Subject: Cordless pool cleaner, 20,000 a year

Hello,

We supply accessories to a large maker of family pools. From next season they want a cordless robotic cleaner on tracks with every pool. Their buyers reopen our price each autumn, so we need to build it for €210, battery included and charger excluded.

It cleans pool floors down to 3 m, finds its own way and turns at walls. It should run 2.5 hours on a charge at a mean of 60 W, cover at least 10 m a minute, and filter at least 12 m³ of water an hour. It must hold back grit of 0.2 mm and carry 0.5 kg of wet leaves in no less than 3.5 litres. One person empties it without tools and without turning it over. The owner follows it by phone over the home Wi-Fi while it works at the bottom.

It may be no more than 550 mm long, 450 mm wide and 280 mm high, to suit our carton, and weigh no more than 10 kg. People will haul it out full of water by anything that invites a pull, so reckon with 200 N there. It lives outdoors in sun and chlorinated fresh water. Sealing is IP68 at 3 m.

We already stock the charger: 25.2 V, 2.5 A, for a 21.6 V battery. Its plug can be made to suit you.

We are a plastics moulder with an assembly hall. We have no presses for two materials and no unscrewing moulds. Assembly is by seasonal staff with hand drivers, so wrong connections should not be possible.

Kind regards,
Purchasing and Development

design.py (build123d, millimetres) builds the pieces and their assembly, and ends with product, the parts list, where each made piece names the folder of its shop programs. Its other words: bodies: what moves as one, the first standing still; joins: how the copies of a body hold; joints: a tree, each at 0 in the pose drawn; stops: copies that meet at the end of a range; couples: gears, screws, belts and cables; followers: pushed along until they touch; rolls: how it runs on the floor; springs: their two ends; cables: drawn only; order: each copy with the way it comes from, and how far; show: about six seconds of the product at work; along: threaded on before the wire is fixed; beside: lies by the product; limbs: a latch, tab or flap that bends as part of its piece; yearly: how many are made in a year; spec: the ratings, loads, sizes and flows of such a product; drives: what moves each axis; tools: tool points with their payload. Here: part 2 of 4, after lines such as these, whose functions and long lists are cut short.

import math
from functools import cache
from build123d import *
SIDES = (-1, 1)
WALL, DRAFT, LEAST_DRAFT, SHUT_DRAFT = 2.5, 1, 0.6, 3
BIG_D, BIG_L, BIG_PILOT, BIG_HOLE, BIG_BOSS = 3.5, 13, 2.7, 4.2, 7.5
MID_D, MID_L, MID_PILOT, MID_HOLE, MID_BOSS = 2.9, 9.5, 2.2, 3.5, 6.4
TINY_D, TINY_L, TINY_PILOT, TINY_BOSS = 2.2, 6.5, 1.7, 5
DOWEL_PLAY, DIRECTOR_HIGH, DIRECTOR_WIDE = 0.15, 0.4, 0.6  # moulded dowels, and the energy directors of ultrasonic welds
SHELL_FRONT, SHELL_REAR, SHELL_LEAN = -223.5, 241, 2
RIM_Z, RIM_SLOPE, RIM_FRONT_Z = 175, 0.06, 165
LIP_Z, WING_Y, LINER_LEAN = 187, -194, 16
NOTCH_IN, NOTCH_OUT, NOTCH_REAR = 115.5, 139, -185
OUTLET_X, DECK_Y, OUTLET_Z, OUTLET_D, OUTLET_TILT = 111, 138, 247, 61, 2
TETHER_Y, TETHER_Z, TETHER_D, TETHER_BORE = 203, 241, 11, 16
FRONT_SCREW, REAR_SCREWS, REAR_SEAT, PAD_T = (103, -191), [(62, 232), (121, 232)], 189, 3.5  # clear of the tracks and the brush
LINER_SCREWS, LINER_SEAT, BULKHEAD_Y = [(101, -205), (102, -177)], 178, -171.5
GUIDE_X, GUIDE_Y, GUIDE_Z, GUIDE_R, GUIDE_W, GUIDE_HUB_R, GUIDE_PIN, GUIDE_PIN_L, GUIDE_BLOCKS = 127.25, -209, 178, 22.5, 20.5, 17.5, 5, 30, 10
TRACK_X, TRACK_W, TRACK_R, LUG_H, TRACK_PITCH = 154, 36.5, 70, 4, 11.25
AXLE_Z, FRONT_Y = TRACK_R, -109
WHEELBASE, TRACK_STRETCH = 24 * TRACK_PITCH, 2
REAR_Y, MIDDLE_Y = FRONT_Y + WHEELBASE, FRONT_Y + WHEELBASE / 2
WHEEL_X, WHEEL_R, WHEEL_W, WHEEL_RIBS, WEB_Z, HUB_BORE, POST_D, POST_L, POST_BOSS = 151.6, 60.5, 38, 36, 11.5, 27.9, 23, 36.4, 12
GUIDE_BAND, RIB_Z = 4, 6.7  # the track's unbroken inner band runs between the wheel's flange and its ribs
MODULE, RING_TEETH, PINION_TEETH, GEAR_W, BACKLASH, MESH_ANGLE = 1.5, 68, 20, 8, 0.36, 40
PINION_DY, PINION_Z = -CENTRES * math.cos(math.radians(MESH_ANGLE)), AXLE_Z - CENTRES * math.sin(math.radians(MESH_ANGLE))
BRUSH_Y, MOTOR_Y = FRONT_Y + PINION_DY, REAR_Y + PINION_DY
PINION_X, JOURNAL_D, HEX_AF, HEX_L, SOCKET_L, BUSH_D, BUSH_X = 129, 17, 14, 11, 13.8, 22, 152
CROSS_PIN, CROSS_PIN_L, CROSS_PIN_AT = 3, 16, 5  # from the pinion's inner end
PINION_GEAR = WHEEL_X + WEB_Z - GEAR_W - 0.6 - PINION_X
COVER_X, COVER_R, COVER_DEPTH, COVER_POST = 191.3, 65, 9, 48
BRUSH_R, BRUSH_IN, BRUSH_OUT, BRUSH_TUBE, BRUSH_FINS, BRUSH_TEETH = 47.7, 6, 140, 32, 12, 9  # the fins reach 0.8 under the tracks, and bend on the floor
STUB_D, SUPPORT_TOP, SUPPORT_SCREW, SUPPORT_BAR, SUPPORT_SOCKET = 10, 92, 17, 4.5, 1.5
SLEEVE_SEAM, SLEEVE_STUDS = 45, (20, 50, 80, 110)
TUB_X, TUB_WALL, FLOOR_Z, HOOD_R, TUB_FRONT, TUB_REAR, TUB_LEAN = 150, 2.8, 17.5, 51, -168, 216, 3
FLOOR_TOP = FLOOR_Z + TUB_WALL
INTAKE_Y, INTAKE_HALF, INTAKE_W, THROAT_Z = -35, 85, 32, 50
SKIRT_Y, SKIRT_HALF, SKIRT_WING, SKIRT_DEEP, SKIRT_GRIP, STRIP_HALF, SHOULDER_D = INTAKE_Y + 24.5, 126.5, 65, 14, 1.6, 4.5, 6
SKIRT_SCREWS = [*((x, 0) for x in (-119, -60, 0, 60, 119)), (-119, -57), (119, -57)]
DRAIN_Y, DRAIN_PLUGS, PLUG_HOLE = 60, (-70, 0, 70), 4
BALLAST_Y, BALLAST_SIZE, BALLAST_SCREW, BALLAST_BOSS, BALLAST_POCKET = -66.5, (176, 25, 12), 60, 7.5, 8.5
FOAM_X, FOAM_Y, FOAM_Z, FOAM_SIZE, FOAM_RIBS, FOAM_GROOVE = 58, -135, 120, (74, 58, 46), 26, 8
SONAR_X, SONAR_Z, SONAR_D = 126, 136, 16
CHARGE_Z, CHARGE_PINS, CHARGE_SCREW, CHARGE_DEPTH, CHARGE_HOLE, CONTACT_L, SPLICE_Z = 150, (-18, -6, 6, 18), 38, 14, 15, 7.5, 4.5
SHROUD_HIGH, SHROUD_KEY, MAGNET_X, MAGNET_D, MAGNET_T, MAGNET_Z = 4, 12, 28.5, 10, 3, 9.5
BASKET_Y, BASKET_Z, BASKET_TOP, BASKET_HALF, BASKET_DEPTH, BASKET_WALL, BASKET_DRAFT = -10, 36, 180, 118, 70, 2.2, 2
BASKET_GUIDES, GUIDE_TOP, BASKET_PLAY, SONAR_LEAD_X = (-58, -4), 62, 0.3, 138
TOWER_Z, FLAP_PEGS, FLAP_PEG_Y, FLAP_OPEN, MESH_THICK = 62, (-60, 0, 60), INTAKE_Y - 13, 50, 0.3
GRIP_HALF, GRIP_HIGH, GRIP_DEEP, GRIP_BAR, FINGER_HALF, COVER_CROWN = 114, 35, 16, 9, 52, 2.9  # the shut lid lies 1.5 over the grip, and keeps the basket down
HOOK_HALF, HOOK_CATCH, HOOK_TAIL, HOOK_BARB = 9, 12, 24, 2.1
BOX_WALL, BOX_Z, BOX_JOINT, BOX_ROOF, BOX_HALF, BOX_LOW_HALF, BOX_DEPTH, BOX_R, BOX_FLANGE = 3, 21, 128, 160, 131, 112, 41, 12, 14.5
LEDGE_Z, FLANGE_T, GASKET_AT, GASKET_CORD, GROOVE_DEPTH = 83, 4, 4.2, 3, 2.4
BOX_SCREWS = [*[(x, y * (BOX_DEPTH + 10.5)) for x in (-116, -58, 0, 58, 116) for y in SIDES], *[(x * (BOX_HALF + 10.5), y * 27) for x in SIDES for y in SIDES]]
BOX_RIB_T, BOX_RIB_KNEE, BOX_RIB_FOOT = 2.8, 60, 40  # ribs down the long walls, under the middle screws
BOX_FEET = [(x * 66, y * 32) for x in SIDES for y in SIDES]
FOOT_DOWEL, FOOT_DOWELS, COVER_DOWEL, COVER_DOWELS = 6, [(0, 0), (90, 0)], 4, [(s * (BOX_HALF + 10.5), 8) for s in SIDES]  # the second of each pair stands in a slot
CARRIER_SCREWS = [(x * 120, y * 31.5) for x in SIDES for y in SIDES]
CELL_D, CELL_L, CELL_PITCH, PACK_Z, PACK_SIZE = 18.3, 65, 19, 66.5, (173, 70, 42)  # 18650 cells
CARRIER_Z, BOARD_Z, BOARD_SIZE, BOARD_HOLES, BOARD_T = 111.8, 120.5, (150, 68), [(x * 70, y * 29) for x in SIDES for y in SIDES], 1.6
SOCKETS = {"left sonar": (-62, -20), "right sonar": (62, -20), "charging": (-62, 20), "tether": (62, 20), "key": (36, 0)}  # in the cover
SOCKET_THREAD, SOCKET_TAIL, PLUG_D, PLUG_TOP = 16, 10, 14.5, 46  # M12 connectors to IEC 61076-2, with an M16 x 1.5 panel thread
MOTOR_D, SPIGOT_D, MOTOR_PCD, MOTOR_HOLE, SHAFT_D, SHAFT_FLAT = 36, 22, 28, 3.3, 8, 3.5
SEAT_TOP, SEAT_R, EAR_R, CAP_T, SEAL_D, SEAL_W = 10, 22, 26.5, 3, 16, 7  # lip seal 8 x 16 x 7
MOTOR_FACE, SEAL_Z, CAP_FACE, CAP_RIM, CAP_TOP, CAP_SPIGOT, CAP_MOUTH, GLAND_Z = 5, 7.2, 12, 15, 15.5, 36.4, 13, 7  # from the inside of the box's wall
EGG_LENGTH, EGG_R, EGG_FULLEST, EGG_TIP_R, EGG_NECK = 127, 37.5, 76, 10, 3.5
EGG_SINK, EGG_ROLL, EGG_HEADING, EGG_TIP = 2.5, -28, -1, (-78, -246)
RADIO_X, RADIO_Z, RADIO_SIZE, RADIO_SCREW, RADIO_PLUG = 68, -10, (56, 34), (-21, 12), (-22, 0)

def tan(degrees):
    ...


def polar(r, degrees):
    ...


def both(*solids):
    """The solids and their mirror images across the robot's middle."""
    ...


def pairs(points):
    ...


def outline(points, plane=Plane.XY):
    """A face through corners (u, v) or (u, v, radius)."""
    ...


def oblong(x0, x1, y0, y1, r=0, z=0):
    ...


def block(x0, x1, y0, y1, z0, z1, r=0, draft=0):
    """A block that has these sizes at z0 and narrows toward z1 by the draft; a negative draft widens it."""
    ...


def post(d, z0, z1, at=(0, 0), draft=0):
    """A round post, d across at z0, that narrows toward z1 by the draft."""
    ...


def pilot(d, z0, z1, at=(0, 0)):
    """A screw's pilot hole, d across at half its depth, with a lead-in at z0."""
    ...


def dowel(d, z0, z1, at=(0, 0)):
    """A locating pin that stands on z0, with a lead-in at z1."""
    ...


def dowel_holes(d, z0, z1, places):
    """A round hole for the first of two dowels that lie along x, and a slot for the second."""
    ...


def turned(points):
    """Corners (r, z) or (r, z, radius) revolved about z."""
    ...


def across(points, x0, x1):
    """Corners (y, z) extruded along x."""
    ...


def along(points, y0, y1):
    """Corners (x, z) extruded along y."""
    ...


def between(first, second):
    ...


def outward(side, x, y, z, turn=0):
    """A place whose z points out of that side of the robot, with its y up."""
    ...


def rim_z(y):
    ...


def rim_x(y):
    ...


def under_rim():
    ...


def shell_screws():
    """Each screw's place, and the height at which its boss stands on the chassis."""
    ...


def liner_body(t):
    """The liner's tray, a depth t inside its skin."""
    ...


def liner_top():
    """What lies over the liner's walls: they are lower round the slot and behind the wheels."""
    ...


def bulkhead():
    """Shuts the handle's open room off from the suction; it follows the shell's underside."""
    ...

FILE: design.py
def make_handle_liner():
    low, behind, eye = RIM_FRONT_Z, TUB_FRONT + 3.5, GUIDE_Z + 6
    with BuildPart() as part:
        add(liner_body(0))
        add(liner_body(WALL), mode=Mode.SUBTRACT)
        add([liner_top()[0], *both(liner_top()[1]), block(-170, 170, behind, -140, 160, 200)], mode=Mode.SUBTRACT)
        # floor under the wings, the wheels' outer forks, pads behind the pins' blind holes and the bulkhead
        wing = outline([(NOTCH_IN - 3, behind), (NOTCH_IN - 3, NOTCH_REAR + 2), (NOTCH_OUT + 0.4, NOTCH_REAR + 2, 3), (NOTCH_OUT + 0.4, WING_Y),
                        (153.5, WING_Y, 2), (158, behind)], Plane.XY.offset(low))
        fork = block(NOTCH_OUT + 0.4, NOTCH_OUT + 3.8, GUIDE_Y - 7.5, TUB_FRONT, low, eye, draft=DRAFT).cut(under_rim())
        fork &= across([(GUIDE_Y - 9, low), (TUB_FRONT, low), (TUB_FRONT, low + WALL), (NOTCH_REAR + 4, low + 7), (GUIDE_Y + 7, eye), (GUIDE_Y - 9, eye)], 130, 150)
        pad = block(NOTCH_IN - 5.2, NOTCH_IN - 2, GUIDE_Y - 4.5, GUIDE_Y + 4.5, low + 1, eye, draft=DRAFT)
        add(both(Solid.extrude(wing, (0, 0, WALL)), fork, pad, bulkhead()))
        add([guide_pin_place(s) * post(GUIDE_PIN - 0.06, 0, GUIDE_PIN_L + 3) for s in SIDES], mode=Mode.SUBTRACT)
        add([*(post(BIG_HOLE, 170, 180, at) for at in pairs(LINER_SCREWS)), *(post(BIG_BOSS + 0.7, 160, 170, at) for at in pairs([FRONT_SCREW]))], mode=Mode.SUBTRACT)
    return part.part


def guide_pin_place(side):
    return outward(side, GUIDE_X - GUIDE_PIN_L / 2, GUIDE_Y, GUIDE_Z)


def make_guide_hub():
    w, bore = GUIDE_W / 2, GUIDE_PIN / 2 + 0.12
    half = [(bore, 0), (GUIDE_HUB_R + 0.05, 0), (GUIDE_HUB_R - 0.06, w - 0.5), (GUIDE_HUB_R - 2.1, w - 0.5), (GUIDE_HUB_R - 2.3, 1.2), (5.2, 1.2), (5, w + 1.3), (bore + 0.5, w + 1.3), (bore + 0.12, w + 0.9)]
    with BuildPart() as part:
        add(turned(half[1:] + half[:1] + [(r, -z) for r, z in half[:1:-1]]))
    return part.part


def make_guide_tyre():
    """Its bore is drawn as free: it is stretched onto the hub."""
    w, bore = GUIDE_W / 2, GUIDE_HUB_R - 0.5
    with BuildPart() as part:
        with BuildSketch(Plane.XZ):
            with BuildLine():
                ThreePointArc((GUIDE_R - 2.2, -w), (GUIDE_R, 0), (GUIDE_R - 2.2, w))
                Polyline((GUIDE_R - 2.2, w), (bore, w), (bore, -w), (GUIDE_R - 2.2, -w))
            make_face()
        revolve(axis=Axis.Z)
        for s in SIDES:  # two staggered rows of tread pockets
            with PolarLocations(0, GUIDE_BLOCKS, start_angle=s * 90 / GUIDE_BLOCKS):
                add(block(GUIDE_R - 1.7, GUIDE_R + 2, -2.7, 2.7, s * 2, s * (w + 1)), mode=Mode.SUBTRACT)
    return part.part


# ---------------------------------------------------------------- float

def egg_line(t):
    """The float's side from its tip to its blunt end, a depth t under the skin."""
    tip, r, end = EGG_TIP_R - 1.3 * t, EGG_R - t, EGG_LENGTH - t
    return [Edge.make_bezier((0, tip, 0), (14 + 0.4 * t, 26 - t, 0), (44, r, 0), (EGG_FULLEST, r, 0)),
            Edge.make_bezier((EGG_FULLEST, r, 0), (106 - 0.55 * t, r, 0), (end, 0.58 * r, 0), (end, 0, 0))]


def egg(t):
    """The upper half of the float; the tip is at the origin, and the seam lies a little over the axis."""
    first, second = egg_line(t)
    side = Face(Wire([first, second, Edge.make_line(second @ 1, (0, 0, 0)), Edge.make_line((0, 0, 0), first @ 0)]))
    return Pos(0, 0, -EGG_SINK) * Solid.revolve(side, 180, Axis.X)


def float_half():
    neck = block(EGG_NECK, EGG_NECK + 2, -20, 20, 0, 20, draft=LEAST_DRAFT) & egg(WALL / 2)
    mouth = Rot(0, 90, 0) * post(TETHER_D + 2, -2, EGG_NECK + 2.1)
    return (egg(0) & block(-10, 150, -60, 60, 0, 60)).cut(egg(WALL)).fuse(neck).cut(mouth)


def float_director():
    """The energy director on the lower half's seam: round the rim, and across the neck up to the strain relief."""
    def plan(t, z):
        first, second = egg_line(t)
        side = [first.split(Plane.YZ.offset(EGG_NECK + t - 0.25)).edge(), second]
        other = [edge.mirror(Plane.XZ) for edge in side]
        return Pos(0, 0, z) * Face(Wire([*side, *other[::-1], Edge.make_line(other[0] @ 0, side[0] @ 0)]))
    outer, inner = (between(plan(WALL / 2 + s * DIRECTOR_WIDE / 2, 0), plan(WALL / 2 + s * 0.05, -DIRECTOR_HIGH)) for s in SIDES)
    return outer.cut(inner, block(0, 10, -TETHER_D / 2 - 1.05, TETHER_D / 2 + 1.05, -1, 1))


def float_pegs():
    return [(x, s * y) for x, y in ((36, 25.5), (96, 29)) for s in SIDES]


def make_float_top():
    with BuildPart() as part:
        add(float_half())
        for at in float_pegs():  # locating pegs
            add(post(5, 0, 40, at, -DRAFT) & egg(WALL / 2))
            add(turned([(0, 0), (1.2, 0), (1.2, -2.6), (0.8, -3), (0, -3)]).moved(Pos(*at)))
    return part.part


def make_float_bottom():
    """Drawn seam down, like the top."""
    posts = [(RADIO_X + RADIO_SCREW[0], s * RADIO_SCREW[1]) for s in SIDES]
    with BuildPart() as part:
        add(float_half())
        for at in float_pegs():  # sockets and the board's posts
            add(post(5, 0, 40, at, -DRAFT) & egg(WALL / 2))
            add(post(2.6, 0, 4, at), mode=Mode.SUBTRACT)
        for at in posts:
            add(post(TINY_BOSS, -RADIO_Z, 45, at, -DRAFT) & egg(WALL / 2))
            add(pilot(TINY_PILOT, -RADIO_Z, 7 - RADIO_Z, at), mode=Mode.SUBTRACT)
        add(block(RADIO_X + 4, RADIO_X + 5.5, -12, 12, -RADIO_Z, 45, draft=-LEAST_DRAFT) & egg(WALL / 2))
    return part.part


# ---------------------------------------------------------------- chassis

def tub_rear(z):
    return TUB_REAR + (z - 34) * tan(TUB_LEAN)


def tub_front(z):
    return TUB_FRONT + (RIM_FRONT_Z - z) * tan(DRAFT)


@cache
def tub_body(t):
    """The chassis tub, a depth t inside its skin: front wall, brush hood, floor and rear wall."""
    r, top = HOOD_R + t, 215
    hood = [(BRUSH_Y + polar(r, a)[0], PINION_Z + polar(r, a)[1]) for a in (117 - 2 * t / TUB_WALL, 60, 2)]
    with BuildSketch(Plane.YZ) as side:
        with BuildLine():
            FilletPolyline(hood[0], (tub_front(116) + t, 116 + 0.2 * t), (tub_front(top) + t, top), radius=20 - t)
            Line((tub_front(top) + t, top), (tub_rear(top) - t, top))
            FilletPolyline((tub_rear(top) - t, top), (TUB_REAR - t, 34 + 0.4 * t), (TUB_REAR - 16 - 0.4 * t, FLOOR_Z + t), (hood[2][0] + 0.7, FLOOR_Z + t), hood[2], radius=7 - t)
            ThreePointArc(*hood)
        make_face()
    wide = [(TUB_X - t * (1.36 - 0.0032 * (z - 20)), z) for z in (0, 220)]
    return Solid.extrude(side.sketch.face().moved(Pos(-160, 0, 0)), (320, 0, 0)) & along(wide + [(-x, z) for x, z in wide[::-1]], -200, 260)


def over_rim():
    """All that lies over the plane of the shell's rim, and in front over the liner's floor."""
    y = TUB_FRONT + 4.5
    return across([(-300, RIM_FRONT_Z), (y - 0.5, RIM_FRONT_Z), (y, rim_z(y)), (320, rim_z(320)), (320, 330), (-300, 330)], -280, 280)


def over_fender():
    """All that lies over the fender's underside, which rises outward for the slides."""
    keel = [(-300, 0.7), (-190, 0.7), (-TUB_X + 4, 0), (TUB_X - 4, 0), (190, 0.7), (300, 0.7), (300, 200), (-300, 200)]
    return Solid.extrude(outline([(x, z + rim_z(-300) - TUB_WALL) for x, z in keel], Plane.XZ.offset(300)), (0, 600, 600 * RIM_SLOPE))


def fender():
    """The flange that the shell's rim lies on, so that the pumps draw through the intake."""
    ys = [TUB_FRONT + 4.5, -140, -120, -75, -26, 24, 83, 130, 160, 195, 220, SHELL_REAR - 0.6]
    side = [Vector(rim_x(y) - 0.7, y, 150) for y in ys]
    other = [Vector(-p.X, p.Y, p.Z) for p in side[::-1]]
    plan = Face(Wire([Edge.make_spline(side), Edge.make_line(side[-1], other[0]), Edge.make_spline(other), Edge.make_line(other[-1], side[0])]))
    return Solid.extrude(plan, (0, 0, 50)) & over_fender()


def front_ear():
    """A bracket under the handle for one of the shell's screws."""
    (x, y), low = FRONT_SCREW, RIM_FRONT_Z - PAD_T
    web = across([(y - 5, RIM_FRONT_Z), (y - 4.9, low), (TUB_FRONT + 2, low - 18), (TUB_FRONT + 2, RIM_FRONT_Z)], x - 9, x + 9)
    return [block(x - 7, x + 7, y - 6, TUB_FRONT + 2, RIM_FRONT_Z, low, draft=DRAFT),
            *(web & block(x + s * 5.7 - 1, x + s * 5.7 + 1, y - 9, TUB_FRONT + 3, RIM_FRONT_Z, low - 19, draft=LEAST_DRAFT) for s in SIDES)]


def foam_rib(x):
    """A rib that lies in a groove of the foam, and rises behind it."""
    rear, top = FOAM_Y + FOAM_SIZE[1] / 2 + 0.3, FOAM_Z + FOAM_GROOVE
    side = [(TUB_FRONT, 80), (rear + 5.6, 80), (rear + 4.5, top + 10), (rear + 0.2, top + 10), (rear, top), (TUB_FRONT, top)]
    return across(side, x - 2, x + 2) & block(x - 1.3, x + 1.3, -180, -80, 80, top + 10, draft=LEAST_DRAFT) & tub_body(1.4)


def cheek():
    """The side wall's extension beside the brush."""
    plate = across([(tub_front(122), 122), (tub_front(44), 44, 40), (-146, FLOOR_Z, 14), (BRUSH_Y + HOOD_R + 4, FLOOR_Z + 4), (BRUSH_Y + HOOD_R + 4, 122)], 140, TUB_X)
    return plate & along([(TUB_X - 3.2, 10), (TUB_X + 1, 10), (TUB_X + 1, 124), (TUB_X - 4.2, 124)], -200, 0)


def side_post(d, length, keyed):
    """A tube on the side wall with a screw boss at its root; z = 0 is the wall's outside."""
    with BuildPart() as part:
        add(post(d, -0.5, length, draft=LEAST_DRAFT))
        if keyed:  # the wheel's thrust ring, clear of the gates on its hub, and slots for the lugs of its bush
            face = WHEEL_X - TUB_X - 0.3
            add(turned([(15.2, -0.5), (17.6, -0.5), (17.5, face), (15.3, face)]))
            add([block(*sorted((s * 7, s * 14)), -2.2, 2.2, length - 3, length + 1, draft=-2) for s in SIDES], mode=Mode.SUBTRACT)
        add(post(d - 3.9, length, 0, draft=LEAST_DRAFT), mode=Mode.SUBTRACT)
        add(post(BIG_BOSS + 0.3, -0.5, POST_BOSS, draft=LEAST_DRAFT))
        with PolarLocations(0, 4, start_angle=45):
            add(block(2.5, d / 2 - 1.2, -0.8, 0.8, -0.5, POST_BOSS - 4, draft=LEAST_DRAFT))
        add(pilot(BIG_PILOT, POST_BOSS, 0.3), mode=Mode.SUBTRACT)
    return part.part


def pinion_places():
    return [(s, y) for y in (BRUSH_Y, MOTOR_Y) for s in SIDES]


def skirt_screws():
    return [(x, SKIRT_Y + y) for x, y in SKIRT_SCREWS]


def ballast_screws():
    return pairs([(BALLAST_SCREW, BALLAST_Y)])


def support_screws():
    return [(0, BRUSH_Y + s * SUPPORT_SCREW) for s in SIDES]


def front_place(x):
    return Plane((x, tub_front(SONAR_Z), SONAR_Z), x_dir=(1, 0, 0), z_dir=(0, -1, -tan(DRAFT))).location


def rear_place():
    return Plane((0, tub_rear(CHARGE_Z), CHARGE_Z), x_dir=(1, 0, 0), z_dir=(0, 1, -tan(TUB_LEAN))).location


def intake(grow, z0, z1, draft):
    return block(-INTAKE_HALF - grow, INTAKE_HALF + grow, INTAKE_Y - INTAKE_W / 2 - grow, INTAKE_Y + INTAKE_W / 2 + grow, z0, z1, 4 + grow, draft)


def wall_holes():
    """Holes in the front wall and in the rear wall."""
    front = [Pos(s * SONAR_X, 0, SONAR_Z) * Rot(90, 0, 0) * post(SONAR_D + 0.4, 158, 230) for s in SIDES]
    rear = [Pos(s * CHARGE_SCREW, 0, CHARGE_Z) * Rot(-90, 0, 0) * post(MID_HOLE + 0.3, TUB_REAR, 300) for s in SIDES]
    return front, rear + [Pos(0, 0, CHARGE_Z) * Rot(-90, 0, 0) * post(CHARGE_HOLE, TUB_REAR, 300)]


def gusset(y):
    """A rib under the fender, tapered for the side slide."""
    side = along([(TUB_X - 1, 146), (TUB_X + 1, 146), (rim_x(y) - 4, rim_z(y) - 3.5), (rim_x(y) - 4, rim_z(y) - 1), (TUB_X - 1, rim_z(y) - 1)], y - 2, y + 2)
    return side & Solid.extrude(outline([(140, y - 1.15), (185, y - 0.7), (185, y + 0.7), (140, y + 1.15)]), (0, 0, 220))


def beside_basket(half, z):
    """How far from the basket's middle a guide stands at height z."""
    return half - (BASKET_TOP - z) * tan(BASKET_DRAFT) + BASKET_PLAY


def basket_guide(y):
    """A rib that carries the basket and guides it sideways; the sonar's lead lies in its notch."""
    x, wall = beside_basket(BASKET_HALF, GUIDE_TOP - 8), TUB_X - 2
    side = [(92, FLOOR_TOP - 1), (wall, FLOOR_TOP - 1), (wall, GUIDE_TOP), (SONAR_LEAD_X + 2.8, GUIDE_TOP), (SONAR_LEAD_X + 2.5, GUIDE_TOP - 8, 2), (SONAR_LEAD_X - 2.5, GUIDE_TOP - 8, 2),
            (SONAR_LEAD_X - 2.8, GUIDE_TOP), (x + 5, GUIDE_TOP), (x, GUIDE_TOP - 8), (beside_basket(BASKET_HALF, BASKET_Z), BASKET_Z), (92.5, BASKET_Z)]
    return along(side, y - 2, y + 2) & block(80, 160, y - 1.1, y + 1.1, FLOOR_TOP - 1, GUIDE_TOP + 1, draft=LEAST_DRAFT)


def basket_stop():
    """A rib along x from the basket's middle that carries its long wall and guides it."""
    foot, x = beside_basket(BASKET_DEPTH, BASKET_Z), beside_basket(BASKET_DEPTH, GUIDE_TOP - 12)
    side = [(foot - 3.5, FLOOR_TOP - 1), (foot + 9.4, FLOOR_TOP - 1), (foot + 8.8, GUIDE_TOP - 6), (x + 4, GUIDE_TOP - 6), (x, GUIDE_TOP - 12), (foot, BASKET_Z), (foot - 3.2, BASKET_Z)]
    return along(side, -2, 2) & block(40, 100, -1.1, 1.1, FLOOR_TOP - 1, GUIDE_TOP, draft=LEAST_DRAFT)


def make_chassis():
    low = FLOOR_TOP - 1
    with BuildPart() as part:
        add([tub_body(0), fender(), *both(cheek())])
        add(both(*(gusset(y) for y in (-100, -10, 85))))
        add([tub_body(TUB_WALL), over_rim()], mode=Mode.SUBTRACT)
        # seats for the shell's bosses: two brackets in front, four sockets behind, of which the inner two locate it
        add([*both(*front_ear()), *(post(BIG_BOSS + 3.6, REAR_SEAT - PAD_T, REAR_SEAT + 1.5, at) for at in pairs(REAR_SCREWS))])
        add([post(BIG_BOSS + play, REAR_SEAT, REAR_SEAT + 2, at, -12) for screw, play in zip(REAR_SCREWS, (0.2, 0.7)) for at in pairs([screw])], mode=Mode.SUBTRACT)
        # axle posts, side cover posts and the seats of the pinion bushes
        axle, stay = side_post(POST_D, WHEEL_X + POST_L - TUB_X - 0.3, True), side_post(18.4, 32, False)
        add([outward(s, TUB_X, y, AXLE_Z) * axle for s in SIDES for y in (FRONT_Y, REAR_Y)]
            + [outward(s, TUB_X, MIDDLE_Y + k * COVER_POST, AXLE_Z) * stay for s in SIDES for k in SIDES]
            + [outward(s, TUB_X, y, PINION_Z) * post(BUSH_D + 5, -1, BUSH_X - TUB_X) for s, y in pinion_places()])
        # on the floor: intake throat, bosses, rests for the basket, the dry box and the foam
        floor = [intake(2.4, low, THROAT_Z, DRAFT)]
        floor += [post(MID_BOSS + 0.3, low, FLOOR_Z + 11.2, at, DRAFT) for at in skirt_screws()]
        floor += [post(BIG_BOSS + 0.3, low, FLOOR_TOP + BALLAST_BOSS, at, DRAFT) for at in ballast_screws()]
        floor += [post(12, low, BOX_Z, (x, DECK_Y + y)) for x, y in BOX_FEET]
        floor += both(*(basket_guide(y) for y in BASKET_GUIDES), *(Pos(100, BASKET_Y) * Rot(0, 0, turn) * basket_stop() for turn in (-90, 90)))
        floor += both(*(block(x - 1, x + 1, *sorted((DECK_Y + s * (BOX_DEPTH + BOX_WALL - 0.6), DECK_Y + s * (BOX_DEPTH + 10))), low, BOX_Z + 9, draft=2) for s in SIDES for x in (96,)))
        floor += both(*(foam_rib(FOAM_X + k * FOAM_RIBS) for k in SIDES))
        floor += [post(MID_BOSS + 0.2, SUPPORT_TOP + 4.5, z, at, DRAFT) for at in support_screws() for z in (SUPPORT_TOP - SUPPORT_SOCKET, SUPPORT_TOP + 11)]
        add(floor)
        holes = [intake(0, FLOOR_Z - 1, THROAT_Z + 1, DRAFT)]
        holes += [pilot(MID_PILOT, FLOOR_Z, FLOOR_Z + 9.5, at) for at in skirt_screws()]
        holes += [pilot(BIG_PILOT, FLOOR_TOP + BALLAST_BOSS, FLOOR_Z + 1.2, at) for at in ballast_screws()]
        holes += [post(BIG_HOLE, 10, 25, (x, DECK_Y + y)) for x, y in BOX_FEET]
        holes += dowel_holes(FOOT_DOWEL, 10, 25, [(x, DECK_Y + y) for x, y in FOOT_DOWELS])
        holes += [pilot(MID_PILOT, SUPPORT_TOP - SUPPORT_SOCKET, SUPPORT_TOP + 9.3, at) for at in support_screws()]
        holes += [post(BIG_HOLE, z - PAD_T - 1, z + 1, at) for at, z in shell_screws()]
        holes += [post(PLUG_HOLE, 10, 25, (x, DRAIN_Y)) for x in DRAIN_PLUGS]
        holes += [block(x - 3.5, x + 3.5, DRAIN_Y + 8, DRAIN_Y + 24, 10, 25, 1.5) for x in range(-77, 78, 11)]
        holes += [outward(s, TUB_X, y, PINION_Z) * hole for s, y in pinion_places() for hole in (post(BUSH_D, -6, 4), block(-2.1, 2.1, 9, 15, 0, 4))]
        add([*holes, *wall_holes()[0], *wall_holes()[1]], mode=Mode.SUBTRACT)
    return part.part


def skirt_band(outside, inside, z0, z1, draft=0):
    """A U-shaped band that is open toward the brushes, from outside to inside of the screws' line."""
    x = SKIRT_SCREWS[-1][0]
    band = block(-x - outside, x + outside, -100, outside, z0, z1, outside + 3, draft).cut(block(inside - x, x - inside, -110, -inside, z0, z1, max(3 - inside, 3), -draft))
    return band & block(-150, 150, -SKIRT_WING, 20, z0, z1, draft=draft)


def make_skirt():
    """A slit rubber blade behind and beside the intake: the suction draws from the brushes, over which the full height under the floor is open.
    Origin on the screws' line, on the floor's underside."""
    reach = SKIRT_HALF - SKIRT_SCREWS[-1][0]
    with BuildPart() as part:
        add([skirt_band(reach, STRIP_HALF + 0.5, 0, -2), skirt_band(reach, -STRIP_HALF - 0.5, 0, -SKIRT_DEEP, 2)])
        with Locations((0, reach, -SKIRT_DEEP)):
            with GridLocations(25, 1, 10, 1):
                Box(2, 6, 18, mode=Mode.SUBTRACT)
        with Locations((0, -SKIRT_WING / 2, -SKIRT_DEEP)):
            with GridLocations(2 * SKIRT_HALF, 22, 2, 3):
                Box(6, 2, 18, mode=Mode.SUBTRACT)
        with Locations(*SKIRT_SCREWS):
            Cylinder(SHOULDER_D / 2 + 0.1, 10, mode=Mode.SUBTRACT)
    return part.part


def make_skirt_strip():
    """Clamps the skirt's flange; its shoulders seat on the chassis when the rubber is squeezed by a fifth. Origin at the skirt's."""
    with BuildPart() as part:
        add(skirt_band(STRIP_HALF, STRIP_HALF, -SKIRT_GRIP, -SKIRT_GRIP - WALL))
        add([post(SHOULDER_D, -SKIRT_GRIP, 0, at, DRAFT) for at in SKIRT_SCREWS])
        with Locations(*SKIRT_SCREWS):
            Cylinder(MID_HOLE / 2, 10, mode=Mode.SUBTRACT)
    return part.part


def rubber_plug(wall):
    """A stem through a wall of that thickness, and the head that is pulled through it."""
    r = PLUG_HOLE / 2
    return turned([(0, 0), (r - 0.05, 0), (r - 0.05, wall), (r + 0.6, wall), (r + 0.6, wall + 0.6), (1.2, wall + 3), (0, wall + 3)])


def make_drain_flap():
    """Suction holds it shut; its three plugs are pulled through the floor."""
    with BuildPart() as part:
        add(block(-88, 88, -6, 29, 0, -1.5, 4))
        with Locations(*[(x, 0) for x in DRAIN_PLUGS]):
            add(rubber_plug(TUB_WALL))
    return part.part


def make_ballast():
    """A length of flat bar on the floor ahead of the intake, drilled from below to take the chassis's bosses."""
    with BuildPart() as part:
        Box(*BALLAST_SIZE, align=(Align.CENTER, Align.CENTER, Align.MIN))
        with Locations((-BALLAST_SCREW, 0), (BALLAST_SCREW, 0)):
            add(turned([(0, 0), (BALLAST_POCKET / 2, 0), (BALLAST_POCKET / 2, BALLAST_BOSS), (BIG_HOLE / 2, BALLAST_BOSS + 1.3), (BIG_HOLE / 2, BALLAST_SIZE[2]), (0, BALLAST_SIZE[2])]), mode=Mode.SUBTRACT)
    return part.part


def foam_grooves():
    return [block(s * FOAM_RIBS - 1.35, s * FOAM_RIBS + 1.35, -FOAM_SIZE[1], FOAM_SIZE[1], 0, FOAM_GROOVE, draft=SHUT_DRAFT) for s in SIDES]


def make_foam_block():
    x, y, z = FOAM_SIZE
    with BuildPart() as part:
        add(block(-x / 2, x / 2, -y / 2, y / 2, 0, z, 6, 1.5))
        fillet(part.edges().group_by(Axis.Z)[-1], 3)
        add(foam_grooves(), mode=Mode.SUBTRACT)
    return part.part


def charging_room():
    """The cup's room, round the bosses of its screws and studs."""
    floor = CHARGE_DEPTH - 2.3
    bosses = [*(post(MID_BOSS, 0, floor + 1, (s * CHARGE_SCREW, 0), -DRAFT) for s in SIDES), *(post(8, floor - 2.2, floor + 1, (x, 0), -DRAFT) for x in CHARGE_PINS)]
    seats = [post(MAGNET_D + 0.2, floor - 1, MAGNET_Z + MAGNET_T, (s * MAGNET_X, 0)) for s in SIDES]
    return block(-43.6, 43.6, -9.6, 9.6, 0, floor, 4.6, 2).cut(*bosses).fuse(*seats)


def make_charging_block():
    """The socket for the charger's magnetic plug: the shroud guides it, a key off the middle lets it in one way round only,
    and two magnets of opposite poles hold it on the studs with about 14 N. Origin on the rear wall's outside."""
    top, rim = CHARGE_DEPTH, CHARGE_DEPTH + SHROUD_HIGH
    with BuildPart() as part:
        add(block(-46, 46, -12, 12, 0, rim, 7, 2))
        fillet(part.edges().group_by(Axis.Z)[-1], 1)
        add(block(-43, 43, -9, 9, rim, top, 4.2, 2).cut(block(SHROUD_KEY - 1.2, SHROUD_KEY + 1.2, 5, 11, top, rim, draft=2)), mode=Mode.SUBTRACT)
        add(charging_room(), mode=Mode.SUBTRACT)
        add([pilot(MID_PILOT, 0, 10.5, (s * CHARGE_SCREW, 0)) for s in SIDES], mode=Mode.SUBTRACT)
        add([Pos(x, 0) * turned([(0, 0), (1.96, 0), (1.96, top - 0.3), (2.25, top), (0, top)]) for x in CHARGE_PINS], mode=Mode.SUBTRACT)
    return part.part


def make_contact():
    """A knurled stud for charging or for sensing water; its core is spot-welded to the tail."""
    with BuildPart() as part:
        add(turned([(0, -CONTACT_L), (1.7, -CONTACT_L), (2, 0.5 - CONTACT_L), (2, 0), (3.5, 0, 0.3), (3.5, 1.6, 0.8), (0, 1.6)]))
    return part.part


def make_potting():
    """Resin poured round the studs' tails, the four cores and the end of the lead's jacket, so that no water creeps into the lead."""
    tail = CHARGE_DEPTH - CONTACT_L
    cores = [Solid.make_cylinder(0.9, math.hypot(x, tail - SPLICE_Z) + 1, Plane((0, 0, SPLICE_Z), z_dir=(x, 0, tail - SPLICE_Z))) for x in CHARGE_PINS]
    with BuildPart() as part:
        add(charging_room() & block(-50, 50, -20, 20, 1.8, CHARGE_DEPTH))
        add([post(5.1, 0, SPLICE_Z + 1.4), *(post(4, tail - 0.2, CHARGE_DEPTH, (x, 0)) for x in CHARGE_PINS), *cores], mode=Mode.SUBTRACT)
        add([post(MAGNET_D, MAGNET_Z, CHARGE_DEPTH, (s * MAGNET_X, 0)) for s in SIDES], mode=Mode.SUBTRACT)
    return part.part


# ---------------------------------------------------------------- tracks, wheels and gears

def toothed(teeth, inner, outer, thick):
    """An involute outline between two radii; thick is the tooth's width on the pitch circle."""
    pitch = MODULE * teeth / 2
    base = pitch * math.cos(math.radians(20))
    roll = lambda r: math.tan(math.acos(min(base / r, 1))) - math.acos(min(base / r, 1))
    half = lambda r: math.degrees(thick / 2 / pitch + roll(pitch) - roll(r))
    start, step, edges = max(inner, base), 360 / teeth, []
    for k in range(teeth):
        at = lambda r, s, k=k: polar(r, k * step + s * half(r))
        flank = (start, (start + outer) / 2, outer)
        edges += [Edge.make_three_point_arc(*(at(r, s) for r in flank)) for s in SIDES]
        edges += [Edge.make_line(at(outer, -1), at(outer, 1)), Edge.make_line(at(inner, 1), at(inner, -1, k + 1))]
        edges += [Edge.make_line(at(inner, s), at(start, s)) for s in SIDES if start > inner]
    return Face(Wire(edges))


def make_track_wheel():
    """Axis z, flange toward the chassis at z = 0."""
    r, web, ring, hub = WHEEL_R, WEB_Z + WALL, MODULE * RING_TEETH / 2, POST_L - 0.3
    with BuildPart() as part:
        add(turned([(HUB_BORE / 2, 0), (16.6, 0), (16.7, WEB_Z), (r - 2.6, WEB_Z), (r - 2.5, 0), (r + 5.5, 0), (r + 5.5, 1.7), (r, 2), (r - 0.32, WHEEL_W),
                    (r - 2.3, WHEEL_W), (r - 2.55, web), (16.8, web), (16.5, hub), (14.27, hub)]))
        add(turned([(ring - 3, WEB_Z), (ring - 3, WEB_Z - GEAR_W), (ring + 4.1, WEB_Z - GEAR_W), (ring + 4.2, WEB_Z)]).cut(
            Solid.extrude(toothed(RING_TEETH, ring - MODULE * 0.9, ring + MODULE * 1.4, MODULE * math.pi / 2 + BACKLASH / 2), (0, 0, web))))
        with PolarLocations(0, WHEEL_RIBS):  # ribs that drive the track; their inner ends and the flange guide it
            add(between(outline([(r - 1, -1.7), (r + 2.5, -1.1), (r + 2.5, 1.1), (r - 1, 1.7)], Plane.XY.offset(RIB_Z)),
                        outline([(r - 1.3, -1.35), (r + 2.15, -0.75), (r + 2.15, 0.75), (r - 1.3, 1.35)], Plane.XY.offset(WHEEL_W))))
        with PolarLocations(0, 9):  # spokes
            add(block(15.5, r - 1.3, -0.9, 0.9, web - 1, hub - 6, draft=LEAST_DRAFT))
    return part.part


def make_wheel_bush():
    """Keyed to its post by two lugs; one screw holds it and the side cover, whose well stands in its own. Its disc keeps the wheel on."""
    floor, top = TUB_X + POST_BOSS - WHEEL_X, POST_L + WALL
    with BuildPart() as part:
        add(turned([(POST_D / 2 + 0.4, 0), (13.4, 0), (13.64, 0.3), (14.03, POST_L), (19, POST_L), (19, top), (7.5, top), (7.05, top - 0.6), (6.75, floor + WALL), (BIG_HOLE / 2, floor + WALL),
                    (BIG_HOLE / 2, floor), (8.7, floor), (9, POST_L), (POST_D / 2 - 0.3, POST_L), (POST_D / 2 + 0.08, 0.4)]))
        add([block(*sorted((s * 9.3, s * 12.5)), -2.05, 2.05, POST_L + 0.1, POST_L - 2.9, draft=2) for s in SIDES])
    return part.part


def make_pinion():
    """Axis z from its inner end: a hexagon for the brush, a bore and a slot for the motor's shaft and cross pin.
    It floats between its bush and the wheel's web, so it needs no screw."""
    r, gear = MODULE * PINION_TEETH / 2, PINION_GEAR
    with BuildPart() as part:
        with BuildSketch(Plane.XY.offset(HEX_L)):
            RegularPolygon(HEX_AF / 2, 6, major_radius=False)
        extrude(amount=-HEX_L, taper=LEAST_DRAFT)
        add(post(HEX_AF - 1.4, 0, HEX_L, draft=-35), mode=Mode.INTERSECT)  # lead-in
        add(turned([(0, HEX_L), (JOURNAL_D / 2 - 0.4, HEX_L), (JOURNAL_D / 2 - 0.1, HEX_L + 0.4), (JOURNAL_D / 2 + 0.05, gear), (0, gear)]))
        extrude(Pos(0, 0, gear) * toothed(PINION_TEETH, r - MODULE * 1.25, r + MODULE, MODULE * math.pi / 2 - BACKLASH / 2), GEAR_W, dir=(0, 0, 1))
        add(turned([(0, SOCKET_L + WALL), (5.6, SOCKET_L + WALL), (5.8, gear + WALL), (10.8, gear + WALL), (11, gear + GEAR_W), (0, gear + GEAR_W)]), mode=Mode.SUBTRACT)
        add(post(3.6, gear + GEAR_W, SOCKET_L + 1, draft=-LEAST_DRAFT))  # the melt enters by this stem, and reaches all teeth at once
        add(turned([(0, 0), (SHAFT_D / 2 + 0.8, 0), (SHAFT_D / 2 + 0.32, 0.5), (SHAFT_D / 2 + 0.18, SOCKET_L), (0, SOCKET_L)]), mode=Mode.SUBTRACT)
        add(block(-10, 10, -CROSS_PIN / 2 - 0.25, CROSS_PIN / 2 + 0.25, 0, CROSS_PIN_AT + CROSS_PIN / 2 + 0.8, draft=LEAST_DRAFT), mode=Mode.SUBTRACT)
    return part.part


def shaft_socket(depth):
    """The bore for a motor shaft with its flat: a lead-in at z = 0, and snug at its floor."""
    play = 0.03 + depth * tan(LEAST_DRAFT)
    bore = turned([(0, 0), (SHAFT_D / 2 + 0.55, 0), (SHAFT_D / 2 + play, 0.4), (SHAFT_D / 2 + 0.03, depth), (0, depth)])
    return bore & block(-10, SHAFT_FLAT + play, -10, 10, 0, depth, draft=LEAST_DRAFT)


def make_pinion_bush():
    """Its bead snaps behind the side wall, and a lug keeps it from turning; z = 0 under its flange."""
    r, bore = BUSH_D / 2 + 0.04, JOURNAL_D / 2 + 0.25
    with BuildPart() as part:
        add(turned([(bore - 0.05, -9), (r - 0.5, -9), (r + 0.4, -6.2), (r + 0.4, -5.7), (r, -5.7), (r, 0), (r + 2.2, 0), (r + 2.2, 2), (bore + 0.5, 2), (bore + 0.06, 1.5)]))
        add(block(-1.9, 1.9, r - 1, r + 2, 0, -1.7))
    return part.part


def track_places(every):
    """Places round the track, x pointing outward; the straight runs lie along the sketch's x."""
    free, run, bend, out = WHEELBASE - TRACK_STRETCH, round(WHEELBASE / TRACK_PITCH), WHEEL_RIBS // 2, []
    for half in (0, 180):
        out += [Rot(0, 0, half) * Pos(free * (0.5 - k / run), 0) * Rot(0, 0, 90) for k in range(0, run, every)]
        out += [Rot(0, 0, half) * Pos(-free / 2, 0) * Rot(0, 0, 90 + k * 180 / bend) for k in range(0, bend, every)]
    return out


def make_track():
    """Drawn as free: it is stretched over the wheels."""
    free, band, r = WHEELBASE - TRACK_STRETCH, TRACK_R - LUG_H, WHEEL_R
    with BuildPart() as part:
        with BuildSketch():
            SlotCenterToCenter(free, 2 * band)
            add([place * outline([(band - 1, -5.6), (TRACK_R, -2.4, 1), (TRACK_R, 2.4, 1), (band - 1, 5.6)]) for place in track_places(2)])
            SlotCenterToCenter(free, 2 * r, mode=Mode.SUBTRACT)
        extrude(amount=TRACK_W)
        with BuildSketch(Plane.XY.offset(GUIDE_BAND)):  # grooves for the wheels' ribs
            add([place * outline([(r - 1, -2.5), (r + 2.7, -1.4), (r + 2.7, 1.4), (r - 1, 2.5)]) for place in track_places(1)])
        extrude(amount=TRACK_W, mode=Mode.SUBTRACT)
    return part.part

def cover_seats():
    """Each screw well's place along the cover and the height of its foot: on the two middle posts, and on the floors of the wheel bushes."""
    foot = TUB_X + POST_BOSS - COVER_X
    return [(s * x, z) for x, z in ((COVER_POST, foot), (WHEELBASE / 2, foot + WALL)) for s in SIDES]


def cover_wells(t):
    """The screw wells, which reach down into the posts, grown by t."""
    return [post(8.2 + 1.8 * t, z + WALL - t, 12, (x, 0), -LEAST_DRAFT) for x, z in cover_seats()]


def cover_body(t):
    """The side cover, a depth t under its skin: a bevelled rim, a long groove and four screw wells."""
    def stadium(length, r, z):
        return oblong(-length / 2 - r, length / 2 + r, -r, r, r - 0.01, z)
    edge = 4.5
    rim = between(stadium(WHEELBASE, COVER_R + 0.2 - t, -6 * bool(t)), stadium(WHEELBASE, COVER_R - t, edge - 0.7 * t))
    face = between(stadium(WHEELBASE, COVER_R - t, edge - 0.7 * t), stadium(WHEELBASE, COVER_R - 12 - 0.2 * t, COVER_DEPTH - t))
    groove = between(stadium(WHEELBASE - 70, 14 + t, COVER_DEPTH - 3.5 - t), stadium(WHEELBASE - 70, 19 + t, COVER_DEPTH + 1))
    return rim.fuse(face).cut(groove, *cover_wells(t))


def make_side_cover():
    with BuildPart() as part:
        add(cover_body(0))
        add(cover_body(WALL), mode=Mode.SUBTRACT)
        add([well & block(-199, 199, -20, 20, -50, 1) for well in cover_wells(WALL)])
        add([*cover_wells(0), *(post(BIG_HOLE, -50, 0, (x, 0)) for x, _ in cover_seats())], mode=Mode.SUBTRACT)
    return part.part


# ---------------------------------------------------------------- brushes (axis z from the inner end)

BRUSH_L = BRUSH_OUT - BRUSH_IN


def stud_places():
    """A row of studs on each side of the sleeve's seam; z points at the axis from the tube's skin."""
    return [Plane((*polar(BRUSH_TUBE / 2, a), z), z_dir=(*polar(-1, a), 0)).location for a in (SLEEVE_SEAM + s * 180 / BRUSH_FINS for s in SIDES) for z in SLEEVE_STUDS]


def make_brush_tube():
    with BuildPart() as part:
        with BuildSketch():
            Circle(BRUSH_TUBE / 2)
            Circle(BRUSH_TUBE / 2 - 2, mode=Mode.SUBTRACT)
        extrude(amount=BRUSH_L - 4)
        add([place * post(PLUG_HOLE, -1, 4) for place in stud_places()], mode=Mode.SUBTRACT)
    return part.part


def make_brush_sleeve():
    """Wraps round its tube and buttons into it, so that a worn one is changed from below without tools."""
    root, length = BRUSH_TUBE / 2 + 2, BRUSH_L - 4
    with BuildPart() as part:
        with BuildSketch():
            Circle(root)
            with PolarLocations(0, BRUSH_FINS):
                add(outline([(root - 1, -1.3), (BRUSH_R, -0.7), (BRUSH_R, 0.7), (root - 1, 1.3)]))
            Circle(BRUSH_TUBE / 2 - 0.4, mode=Mode.SUBTRACT)
        extrude(amount=length)
        slits = [length * k / BRUSH_TEETH for k in range(1, BRUSH_TEETH)]
        add([turned([(BRUSH_R - 11, z - 1), (BRUSH_R + 1, z - 1.2), (BRUSH_R + 1, z + 1.2), (BRUSH_R - 11, z + 1)]) for z in slits], mode=Mode.SUBTRACT)
        add(Rot(0, 0, SLEEVE_SEAM) * block(10, root + 2, -0.6, 0.6, 0, length), mode=Mode.SUBTRACT)  # seam and studs
        add([place * rubber_plug(2) for place in stud_places()])
    return part.part


def plug_body(bore):
    """A brush plug from its outer face: flange, spigot for the tube and a hub, cored between; four slots near the tube's wall let its air out."""
    r = BRUSH_TUBE / 2 - 2.05
    body = turned([(3, 0), (r + 4.5, 0), (r + 4.5, 2), (r + 0.02, 2), (r - 0.11, 14.5), (r - 0.5, 15), (r - 1.7, 15), (r - 1.85, 2.3), (bore + 2.2, 2.3), (bore + 2, HEX_L + 2.4), (3, HEX_L + 2.4)])
    return body.cut(*(Rot(0, 0, 45 + 90 * k) * block(r - 3.7, r - 2.1, -2, 2, 0, 2.4) for k in range(4)))


def make_drive_plug():
    with BuildPart() as part:
        add(plug_body(HEX_AF / 2 + 0.9))
        with BuildSketch():
            RegularPolygon(HEX_AF / 2 + 0.1, 6, major_radius=False)
        extrude(amount=HEX_L + 0.2, taper=LEAST_DRAFT, mode=Mode.SUBTRACT)
        add(post(HEX_AF + 3, 0, 2, draft=45), mode=Mode.SUBTRACT)  # lead-in
    return part.part


def make_idle_plug():
    with BuildPart() as part:
        add(plug_body(STUB_D / 2 + 0.4))
        add(turned([(0, 0), (STUB_D / 2 + 0.7, 0), (STUB_D / 2 + 0.26, 0.5), (STUB_D / 2 + 0.15, HEX_L), (0, HEX_L)]), mode=Mode.SUBTRACT)
    return part.part


def make_brush_support():
    """Its bar sits on two bosses under the hood, and is screwed from below between the brushes. Axis z along the brushes, y up."""
    top, half = SUPPORT_TOP - PINION_Z, BRUSH_IN - 0.6
    plan = lambda g: outline([(-11.5 + g, top - 2 - g), (-9 + g, -9 + g, 8.5 - g), (9 - g, -9 + g, 8.5 - g), (11.5 - g, top - 2 - g)])
    with BuildPart() as part:
        for s in SIDES:
            add(between(plan(0), Pos(0, 0, s * 3.6) * plan(0.06)))
            add(between(Pos(0, 0, s * 1.2) * plan(2.3), Pos(0, 0, s * 3.7) * plan(2.2)), mode=Mode.SUBTRACT)
            add(turned([(0, 0), (6, 0), (5.9, s * half), (STUB_D / 2, s * half), (STUB_D / 2 - 0.1, s * (half + 9.5)), (STUB_D / 2 - 0.6, s * (half + 10)), (0, s * (half + 10))]))
            add(post(STUB_D - 4.4, s * (half + 10), s * 1.2, draft=DRAFT), mode=Mode.SUBTRACT)
            add(block(-SUPPORT_SCREW - 5, SUPPORT_SCREW + 5, top - SUPPORT_BAR, top, 0, s * 5, 1, LEAST_DRAFT))
        for s in SIDES:
            upright = Pos(s * SUPPORT_SCREW, top, 0) * Rot(90, 0, 0)
            add([upright * post(MID_BOSS + 0.7, 0, SUPPORT_SOCKET, draft=8), upright * post(MID_HOLE, 0, SUPPORT_BAR + 1)], mode=Mode.SUBTRACT)
    return part.part


# ---------------------------------------------------------------- filter basket

def basket_body(t, top=BASKET_TOP):
    g = (top - BASKET_TOP) * tan(BASKET_DRAFT) - t
    body = block(-BASKET_HALF - g, BASKET_HALF + g, BASKET_Y - BASKET_DEPTH - g, BASKET_Y + BASKET_DEPTH + g, top, BASKET_Z + t, 12 + g, BASKET_DRAFT)
    return body.cut(intake(2.7 + t, BASKET_Z - 5, TOWER_Z - BASKET_WALL + t, DRAFT))  # the tower slips over the throat with 0.5 all round


def basket_wall(k):
    """The inside of wall k (front, right, rear, left) at the basket's top: z points inward, y up."""
    reach = (BASKET_HALF if k % 2 else BASKET_DEPTH) - BASKET_WALL
    return Pos(0, BASKET_Y, BASKET_TOP) * Rot(0, 0, 90 * k + 180) * Pos(0, reach, 0) * Rot(90 - BASKET_DRAFT, 0, 0)


MESH_TOPS, MESH_BOTTOM = (-14, -HOOK_TAIL - 4), -134  # on the long and the short walls


def mesh_half(k, y):
    return (BASKET_DEPTH if k % 2 else BASKET_HALF) - 12.5 + y * tan(BASKET_DRAFT)


def basket_windows(k):
    """The windows of wall k, and on the short walls the slot for the cover's hook; they widen outward."""
    columns, rows, bar, faces = (2 if k % 2 else 4), 3, 2.5, []
    high = (MESH_TOPS[k % 2] - MESH_BOTTOM - 2 * bar) / rows
    x = lambda f, y, s: (mesh_half(k, y) - bar) * (2 * f / columns - 1) + s * bar
    for i in range(columns):
        for j in range(rows):
            y0, y1 = MESH_BOTTOM + 2 * bar + j * high, MESH_BOTTOM + (j + 1) * high
            faces.append(outline([(x(i, y0, 1), y0), (x(i + 1, y0, -1), y0), (x(i + 1, y1, -1), y1), (x(i, y1, 1), y1)], Plane.XY.offset(-3)))
    faces += [oblong(-HOOK_HALF - 0.7, HOOK_HALF + 0.7, -HOOK_TAIL + 0.5, -HOOK_CATCH + 0.4, 0, -3)] * (k % 2)
    return [basket_wall(k) * Solid.extrude_taper(f, (0, 0, 4), 4) for f in faces]


def make_basket():
    with BuildPart() as part:
        add(basket_body(0))
        add(block(-BASKET_HALF - 5, BASKET_HALF + 5, BASKET_Y - BASKET_DEPTH - 5, BASKET_Y + BASKET_DEPTH + 5, BASKET_TOP, BASKET_TOP - BASKET_WALL, 17))
        add(basket_body(BASKET_WALL, BASKET_TOP + 5), mode=Mode.SUBTRACT)
        add([w for k in range(4) for w in basket_windows(k)], mode=Mode.SUBTRACT)
        add(block(1 - INTAKE_HALF, INTAKE_HALF - 1, FLAP_PEG_Y + 5, INTAKE_Y + INTAKE_W / 2, TOWER_Z - 4, TOWER_Z + 1, 3), mode=Mode.SUBTRACT)
        add([post(PLUG_HOLE, TOWER_Z - 4, TOWER_Z + 1, (x, FLAP_PEG_Y)) for x in FLAP_PEGS], mode=Mode.SUBTRACT)
    return part.part


def mesh_plan(k):
    return [(s * mesh_half(k, y), y) for s, y in ((-1, MESH_BOTTOM), (1, MESH_BOTTOM), (1, MESH_TOPS[k % 2]), (-1, MESH_TOPS[k % 2]))]


def make_mesh(k):
    """Polyester filter mesh of 180 microns."""
    with BuildPart() as part:
        with BuildSketch():
            Polygon(*mesh_plan(k), align=None)
        extrude(amount=MESH_THICK)
    return part.part


def make_long_mesh():
    return make_mesh(0)


def make_short_mesh():
    return make_mesh(1)


def make_intake_flap():
    """The flow lifts it; its three plugs are pulled through the tower's roof."""
    with BuildPart() as part:
        add(block(-INTAKE_HALF - 3, INTAKE_HALF + 3, -5, 33, 0, 1.5, 3))
        with Locations(*[Location((x, 0, 0), (180, 0, 0)) for x in FLAP_PEGS]):
            add(rubber_plug(BASKET_WALL))
    return part.part


def grip_side(t, foot):
    """The grip seen from behind, a depth t inside its edge: a bow that stands right over the hooks."""
    half = [(GRIP_HALF - t, foot), (GRIP_HALF - 1 - t, 15 - 0.4 * t, 6 - t), (90 - 0.4 * t, GRIP_HIGH - t, 14 - t)]
    return outline(half + [(-p[0], *p[1:]) for p in half[::-1]], Plane.XZ)


def grip_hollows():
    """The opening for four fingers, and the channel behind the bow's face."""
    def opening(t, low):
        x, z = FINGER_HALF + t, GRIP_HIGH - GRIP_BAR + t
        return outline([(-x, low), (x, low), (x, z, 10 + t), (-x, z, 10 + t)], Plane.XZ)
    back, foot = GRIP_DEEP / 2, COVER_CROWN + 0.1
    def sunk(face, depth):
        face = Pos(0, back, 0) * face
        return Solid.extrude_taper(face if face.normal_at().Y < 0 else -face, (0, -depth, 0), LEAST_DRAFT)
    return [sunk(opening(0, foot), GRIP_DEEP + 1), sunk(grip_side(BASKET_WALL, foot).cut(opening(2, 0)).face(), GRIP_DEEP - BASKET_WALL - 0.2)]


HOOK_X = BASKET_HALF - BASKET_WALL - 0.7  # the hook's back, at its catch


def hook_windows():
    return both(block(HOOK_X, HOOK_X + HOOK_BARB + 0.8, -HOOK_HALF - 0.5, HOOK_HALF + 0.5, -HOOK_CATCH, 4, draft=-SHUT_DRAFT))


def make_basket_cover():
    """Origin on the basket's rim; a bow grip, a locating lip and two hooks, which fingers press in through the basket's slots.
    The air under it leaves past the ribs' ends and through the hooks' windows."""
    x, y = BASKET_HALF - BASKET_WALL - 0.4, BASKET_DEPTH - BASKET_WALL - 0.4
    root = HOOK_X - (HOOK_CATCH + 0.5) * tan(SHUT_DRAFT)
    hook = [(root - 2.1, 0.5), (HOOK_X - 2, -HOOK_TAIL), (HOOK_X - 0.6, -HOOK_TAIL), (HOOK_X - 0.2, -HOOK_CATCH - 5), (HOOK_X + HOOK_BARB, -HOOK_CATCH - 0.8),
            (HOOK_X + HOOK_BARB, -HOOK_CATCH), (HOOK_X, -HOOK_CATCH), (root, 0.5)]
    with BuildPart() as part:
        add(block(-BASKET_HALF - 5, BASKET_HALF + 5, -BASKET_DEPTH - 5, BASKET_DEPTH + 5, 0, COVER_CROWN, 17))
        add(across([(-80, 0), (80, 0), (80, 2), (0, COVER_CROWN), (-80, 2)], -130, 130), mode=Mode.INTERSECT)
        add(Pos(0, -10, 0) * Solid.extrude(grip_side(0, 1), (0, 20, 0)) & block(-120, 120, -GRIP_DEEP / 2, GRIP_DEEP / 2, 1, 50, draft=LEAST_DRAFT))
        add(grip_hollows(), mode=Mode.SUBTRACT)
        add(both(*(block(k - 0.7, k + 0.7, -y + 8, y - 8, 0.5, -4, draft=DRAFT) for k in (40, 80))))
        lip = block(-x, x, -y, y, 0, -5, 9.4, BASKET_DRAFT).cut(block(-x + 1.6, x - 1.6, -y + 1.6, y - 1.6, 0, -5, 7.8, -DRAFT))
        add(lip.cut(block(-200, 200, -HOOK_HALF - 4, HOOK_HALF + 4, 0, -6)))
        add(both(along(hook, -12, 12) & block(100, 130, -HOOK_HALF, HOOK_HALF, 0.5, -HOOK_TAIL, draft=LEAST_DRAFT)))
        add(hook_windows(), mode=Mode.SUBTRACT)
    return part.part


# ---------------------------------------------------------------- dry box (y = 0 is the line of the outlets)

def ears(turn=90):
    return [polar(EAR_R, turn + 120 * k) for k in range(3)]


def motor_screws():
    return [polar(MOTOR_PCD / 2, 45 + 90 * k) for k in range(4)]


def seal_seat():
    """The ring that a motor passes and its cap closes, z = 0 at the inside of the wall: solid, and its holes."""
    ring = post(2 * SEAT_R, SEAT_TOP, 1, draft=-LEAST_DRAFT).fuse(*(post(MID_BOSS + 0.6, SEAT_TOP, 1, at, -LEAST_DRAFT) for at in ears()),
                                                         *(Rot(0, 0, 90 + 120 * k) * block(SEAT_R - 1, EAR_R, -1.5, 1.5, SEAT_TOP, 1, draft=-LEAST_DRAFT) for k in range(3)))
    r = CAP_SPIGOT / 2
    bore = turned([(0, -0.5), (r + 0.02, -0.5), (r + 0.1, GLAND_Z), (r + 1.58, GLAND_Z), (r + 1.61, SEAT_TOP - 0.6), (r + 2, SEAT_TOP), (0, SEAT_TOP)])
    return ring, [bore, *(pilot(MID_PILOT, SEAT_TOP, 2.3, at) for at in ears())]


def drive_place(side, y=MOTOR_Y):
    return outward(side, BOX_LOW_HALF, y, PINION_Z)


def pump_place(side, y=DECK_Y):
    return Pos(side * OUTLET_X, y, BOX_ROOF) * Rot(0, 0, 90 * side)


def box_plan(grow, z0, z1, draft=0):
    return block(-BOX_HALF - grow, BOX_HALF + grow, -BOX_DEPTH - grow, BOX_DEPTH + grow, z0, z1, BOX_R + grow, draft)


@cache
def box_body(t):
    """The box's room grown by t: narrow where the drive motors lie, wide under the pumps."""
    body = box_plan(t + 0.1, BOX_JOINT + 10, BOX_Z + BOX_WALL - t, 0.55)
    x, z = BOX_LOW_HALF + 0.2 + t * 14 / 15, LEDGE_Z - t * 0.85
    under = [(x + 0.9 * (1 - t / BOX_WALL), z), (x, 0), (170, 0), (170, z + (170 - x) * tan(18))]
    return body.cut(*both(along(under, -70, 70)))


def box_rib():
    """Runs from a screw's boss down a long wall, so that pressure neither bows the wall nor turns the flange off the gasket."""
    top, root, edge = BOX_JOINT - FLANGE_T + 1, BOX_DEPTH + 1, BOX_DEPTH + BOX_FLANGE - 1
    side = [(root, top), (edge, top), (edge - (top - BOX_RIB_KNEE) * tan(LEAST_DRAFT), BOX_RIB_KNEE), (root + 1, BOX_RIB_FOOT), (root, BOX_RIB_FOOT)]
    return across(side, -BOX_RIB_T, BOX_RIB_T) & block(-BOX_RIB_T / 2, BOX_RIB_T / 2, 0, edge + 2, top, BOX_RIB_FOOT - 1, draft=LEAST_DRAFT)


def make_dry_box():
    ring, bores = seal_seat()
    seats = [drive_place(s, MOTOR_Y - DECK_Y) for s in SIDES]
    with BuildPart() as part:
        add(box_body(BOX_WALL) & block(-170, 170, -70, 70, 0, BOX_JOINT))
        add(box_plan(BOX_FLANGE, BOX_JOINT, BOX_JOINT - FLANGE_T, DRAFT))
        add([post(BIG_BOSS, BOX_JOINT - 1, BOX_JOINT - 12.5, at, DRAFT) for at in BOX_SCREWS])
        add([Pos(x, 0) * Rot(0, 0, 0 if y > 0 else 180) * box_rib() for x, y in BOX_SCREWS if abs(x) < BOX_LOW_HALF])
        add([place * ring for place in seats])
        add([*(dowel(FOOT_DOWEL, BOX_Z + 1, FLOOR_Z + 0.3, at) for at in FOOT_DOWELS), *(dowel(COVER_DOWEL, BOX_JOINT - 1, BOX_JOINT + FLANGE_T, at) for at in COVER_DOWELS)])
        add(box_body(0), mode=Mode.SUBTRACT)
        floor = BOX_Z + BOX_WALL - 1
        inside = [post(BIG_BOSS + 0.4, floor, BOX_Z + 12.5, at, DRAFT) for at in BOX_FEET]
        inside += [post(MID_BOSS, CARRIER_Z, LEDGE_Z - 3, at, -LEAST_DRAFT) & box_body(1.5) for at in CARRIER_SCREWS]
        inside += both(*(block(x - 1.2, x + 1.2, *sorted((s * 26, s * (BOX_DEPTH + 1))), floor, PACK_Z, draft=LEAST_DRAFT) for x in (28, 80) for s in SIDES))
        inside += [block(-BOX_WALL / 2, BOX_WALL / 2, -BOX_DEPTH - 1, BOX_DEPTH + 1, floor, PACK_Z, draft=LEAST_DRAFT)]  # a bulkhead between the drive motors ties the long walls
        add(inside)
        groove = box_plan(GASKET_AT + 2, BOX_JOINT, BOX_JOINT - GROOVE_DEPTH, 2).cut(box_plan(GASKET_AT - 2, BOX_JOINT, BOX_JOINT - GROOVE_DEPTH, -2))
        holes = [groove, *(place * b for place in seats for b in bores)]
        holes += [pilot(BIG_PILOT, BOX_JOINT, BOX_JOINT - 10.5, at) for at in BOX_SCREWS]
        holes += [pilot(BIG_PILOT, BOX_Z, BOX_Z + 10.3, at) for at in BOX_FEET]
        holes += [pilot(MID_PILOT, CARRIER_Z, CARRIER_Z - 20, at) for at in CARRIER_SCREWS]
        add(holes, mode=Mode.SUBTRACT)
    return part.part


def cover_room(t):
    return box_plan(t + 0.1, BOX_JOINT - 10, BOX_ROOF + t, 0.6)


def make_box_cover():
    ring, bores = seal_seat()
    seats = [pump_place(s, 0) for s in SIDES]
    with BuildPart() as part:
        add(cover_room(BOX_WALL) & block(-170, 170, -70, 70, BOX_JOINT, 200))
        add(box_plan(BOX_FLANGE, BOX_JOINT, BOX_JOINT + FLANGE_T, DRAFT))
        add([Pos(x, 0) * Rot(0, 0, turn) * between(outline([(BOX_DEPTH + 1, -1), (BOX_DEPTH + 13, -1), (BOX_DEPTH + 13, 1), (BOX_DEPTH + 1, 1)], Plane.XY.offset(BOX_JOINT + 3)),
                                                   outline([(BOX_DEPTH + 1, -0.7), (BOX_DEPTH + 3.4, -0.7), (BOX_DEPTH + 3.4, 0.7), (BOX_DEPTH + 1, 0.7)], Plane.XY.offset(BOX_ROOF - 6)))
             for x in (-87, -29, 29, 87) for turn in (-90, 90)])
        add([place * ring for place in seats])
        add(cover_room(0), mode=Mode.SUBTRACT)
        holes = [*(place * b for place in seats for b in bores), *(post(BIG_HOLE, BOX_JOINT - 1, BOX_JOINT + 6, at) for at in BOX_SCREWS)]
        holes += [post(SOCKET_THREAD + 0.3, BOX_ROOF - 1, BOX_ROOF + 5, at) for at in SOCKETS.values()]
        holes += dowel_holes(COVER_DOWEL, BOX_JOINT - 1, BOX_JOINT + 6, COVER_DOWELS)
        add(holes, mode=Mode.SUBTRACT)
    return part.part
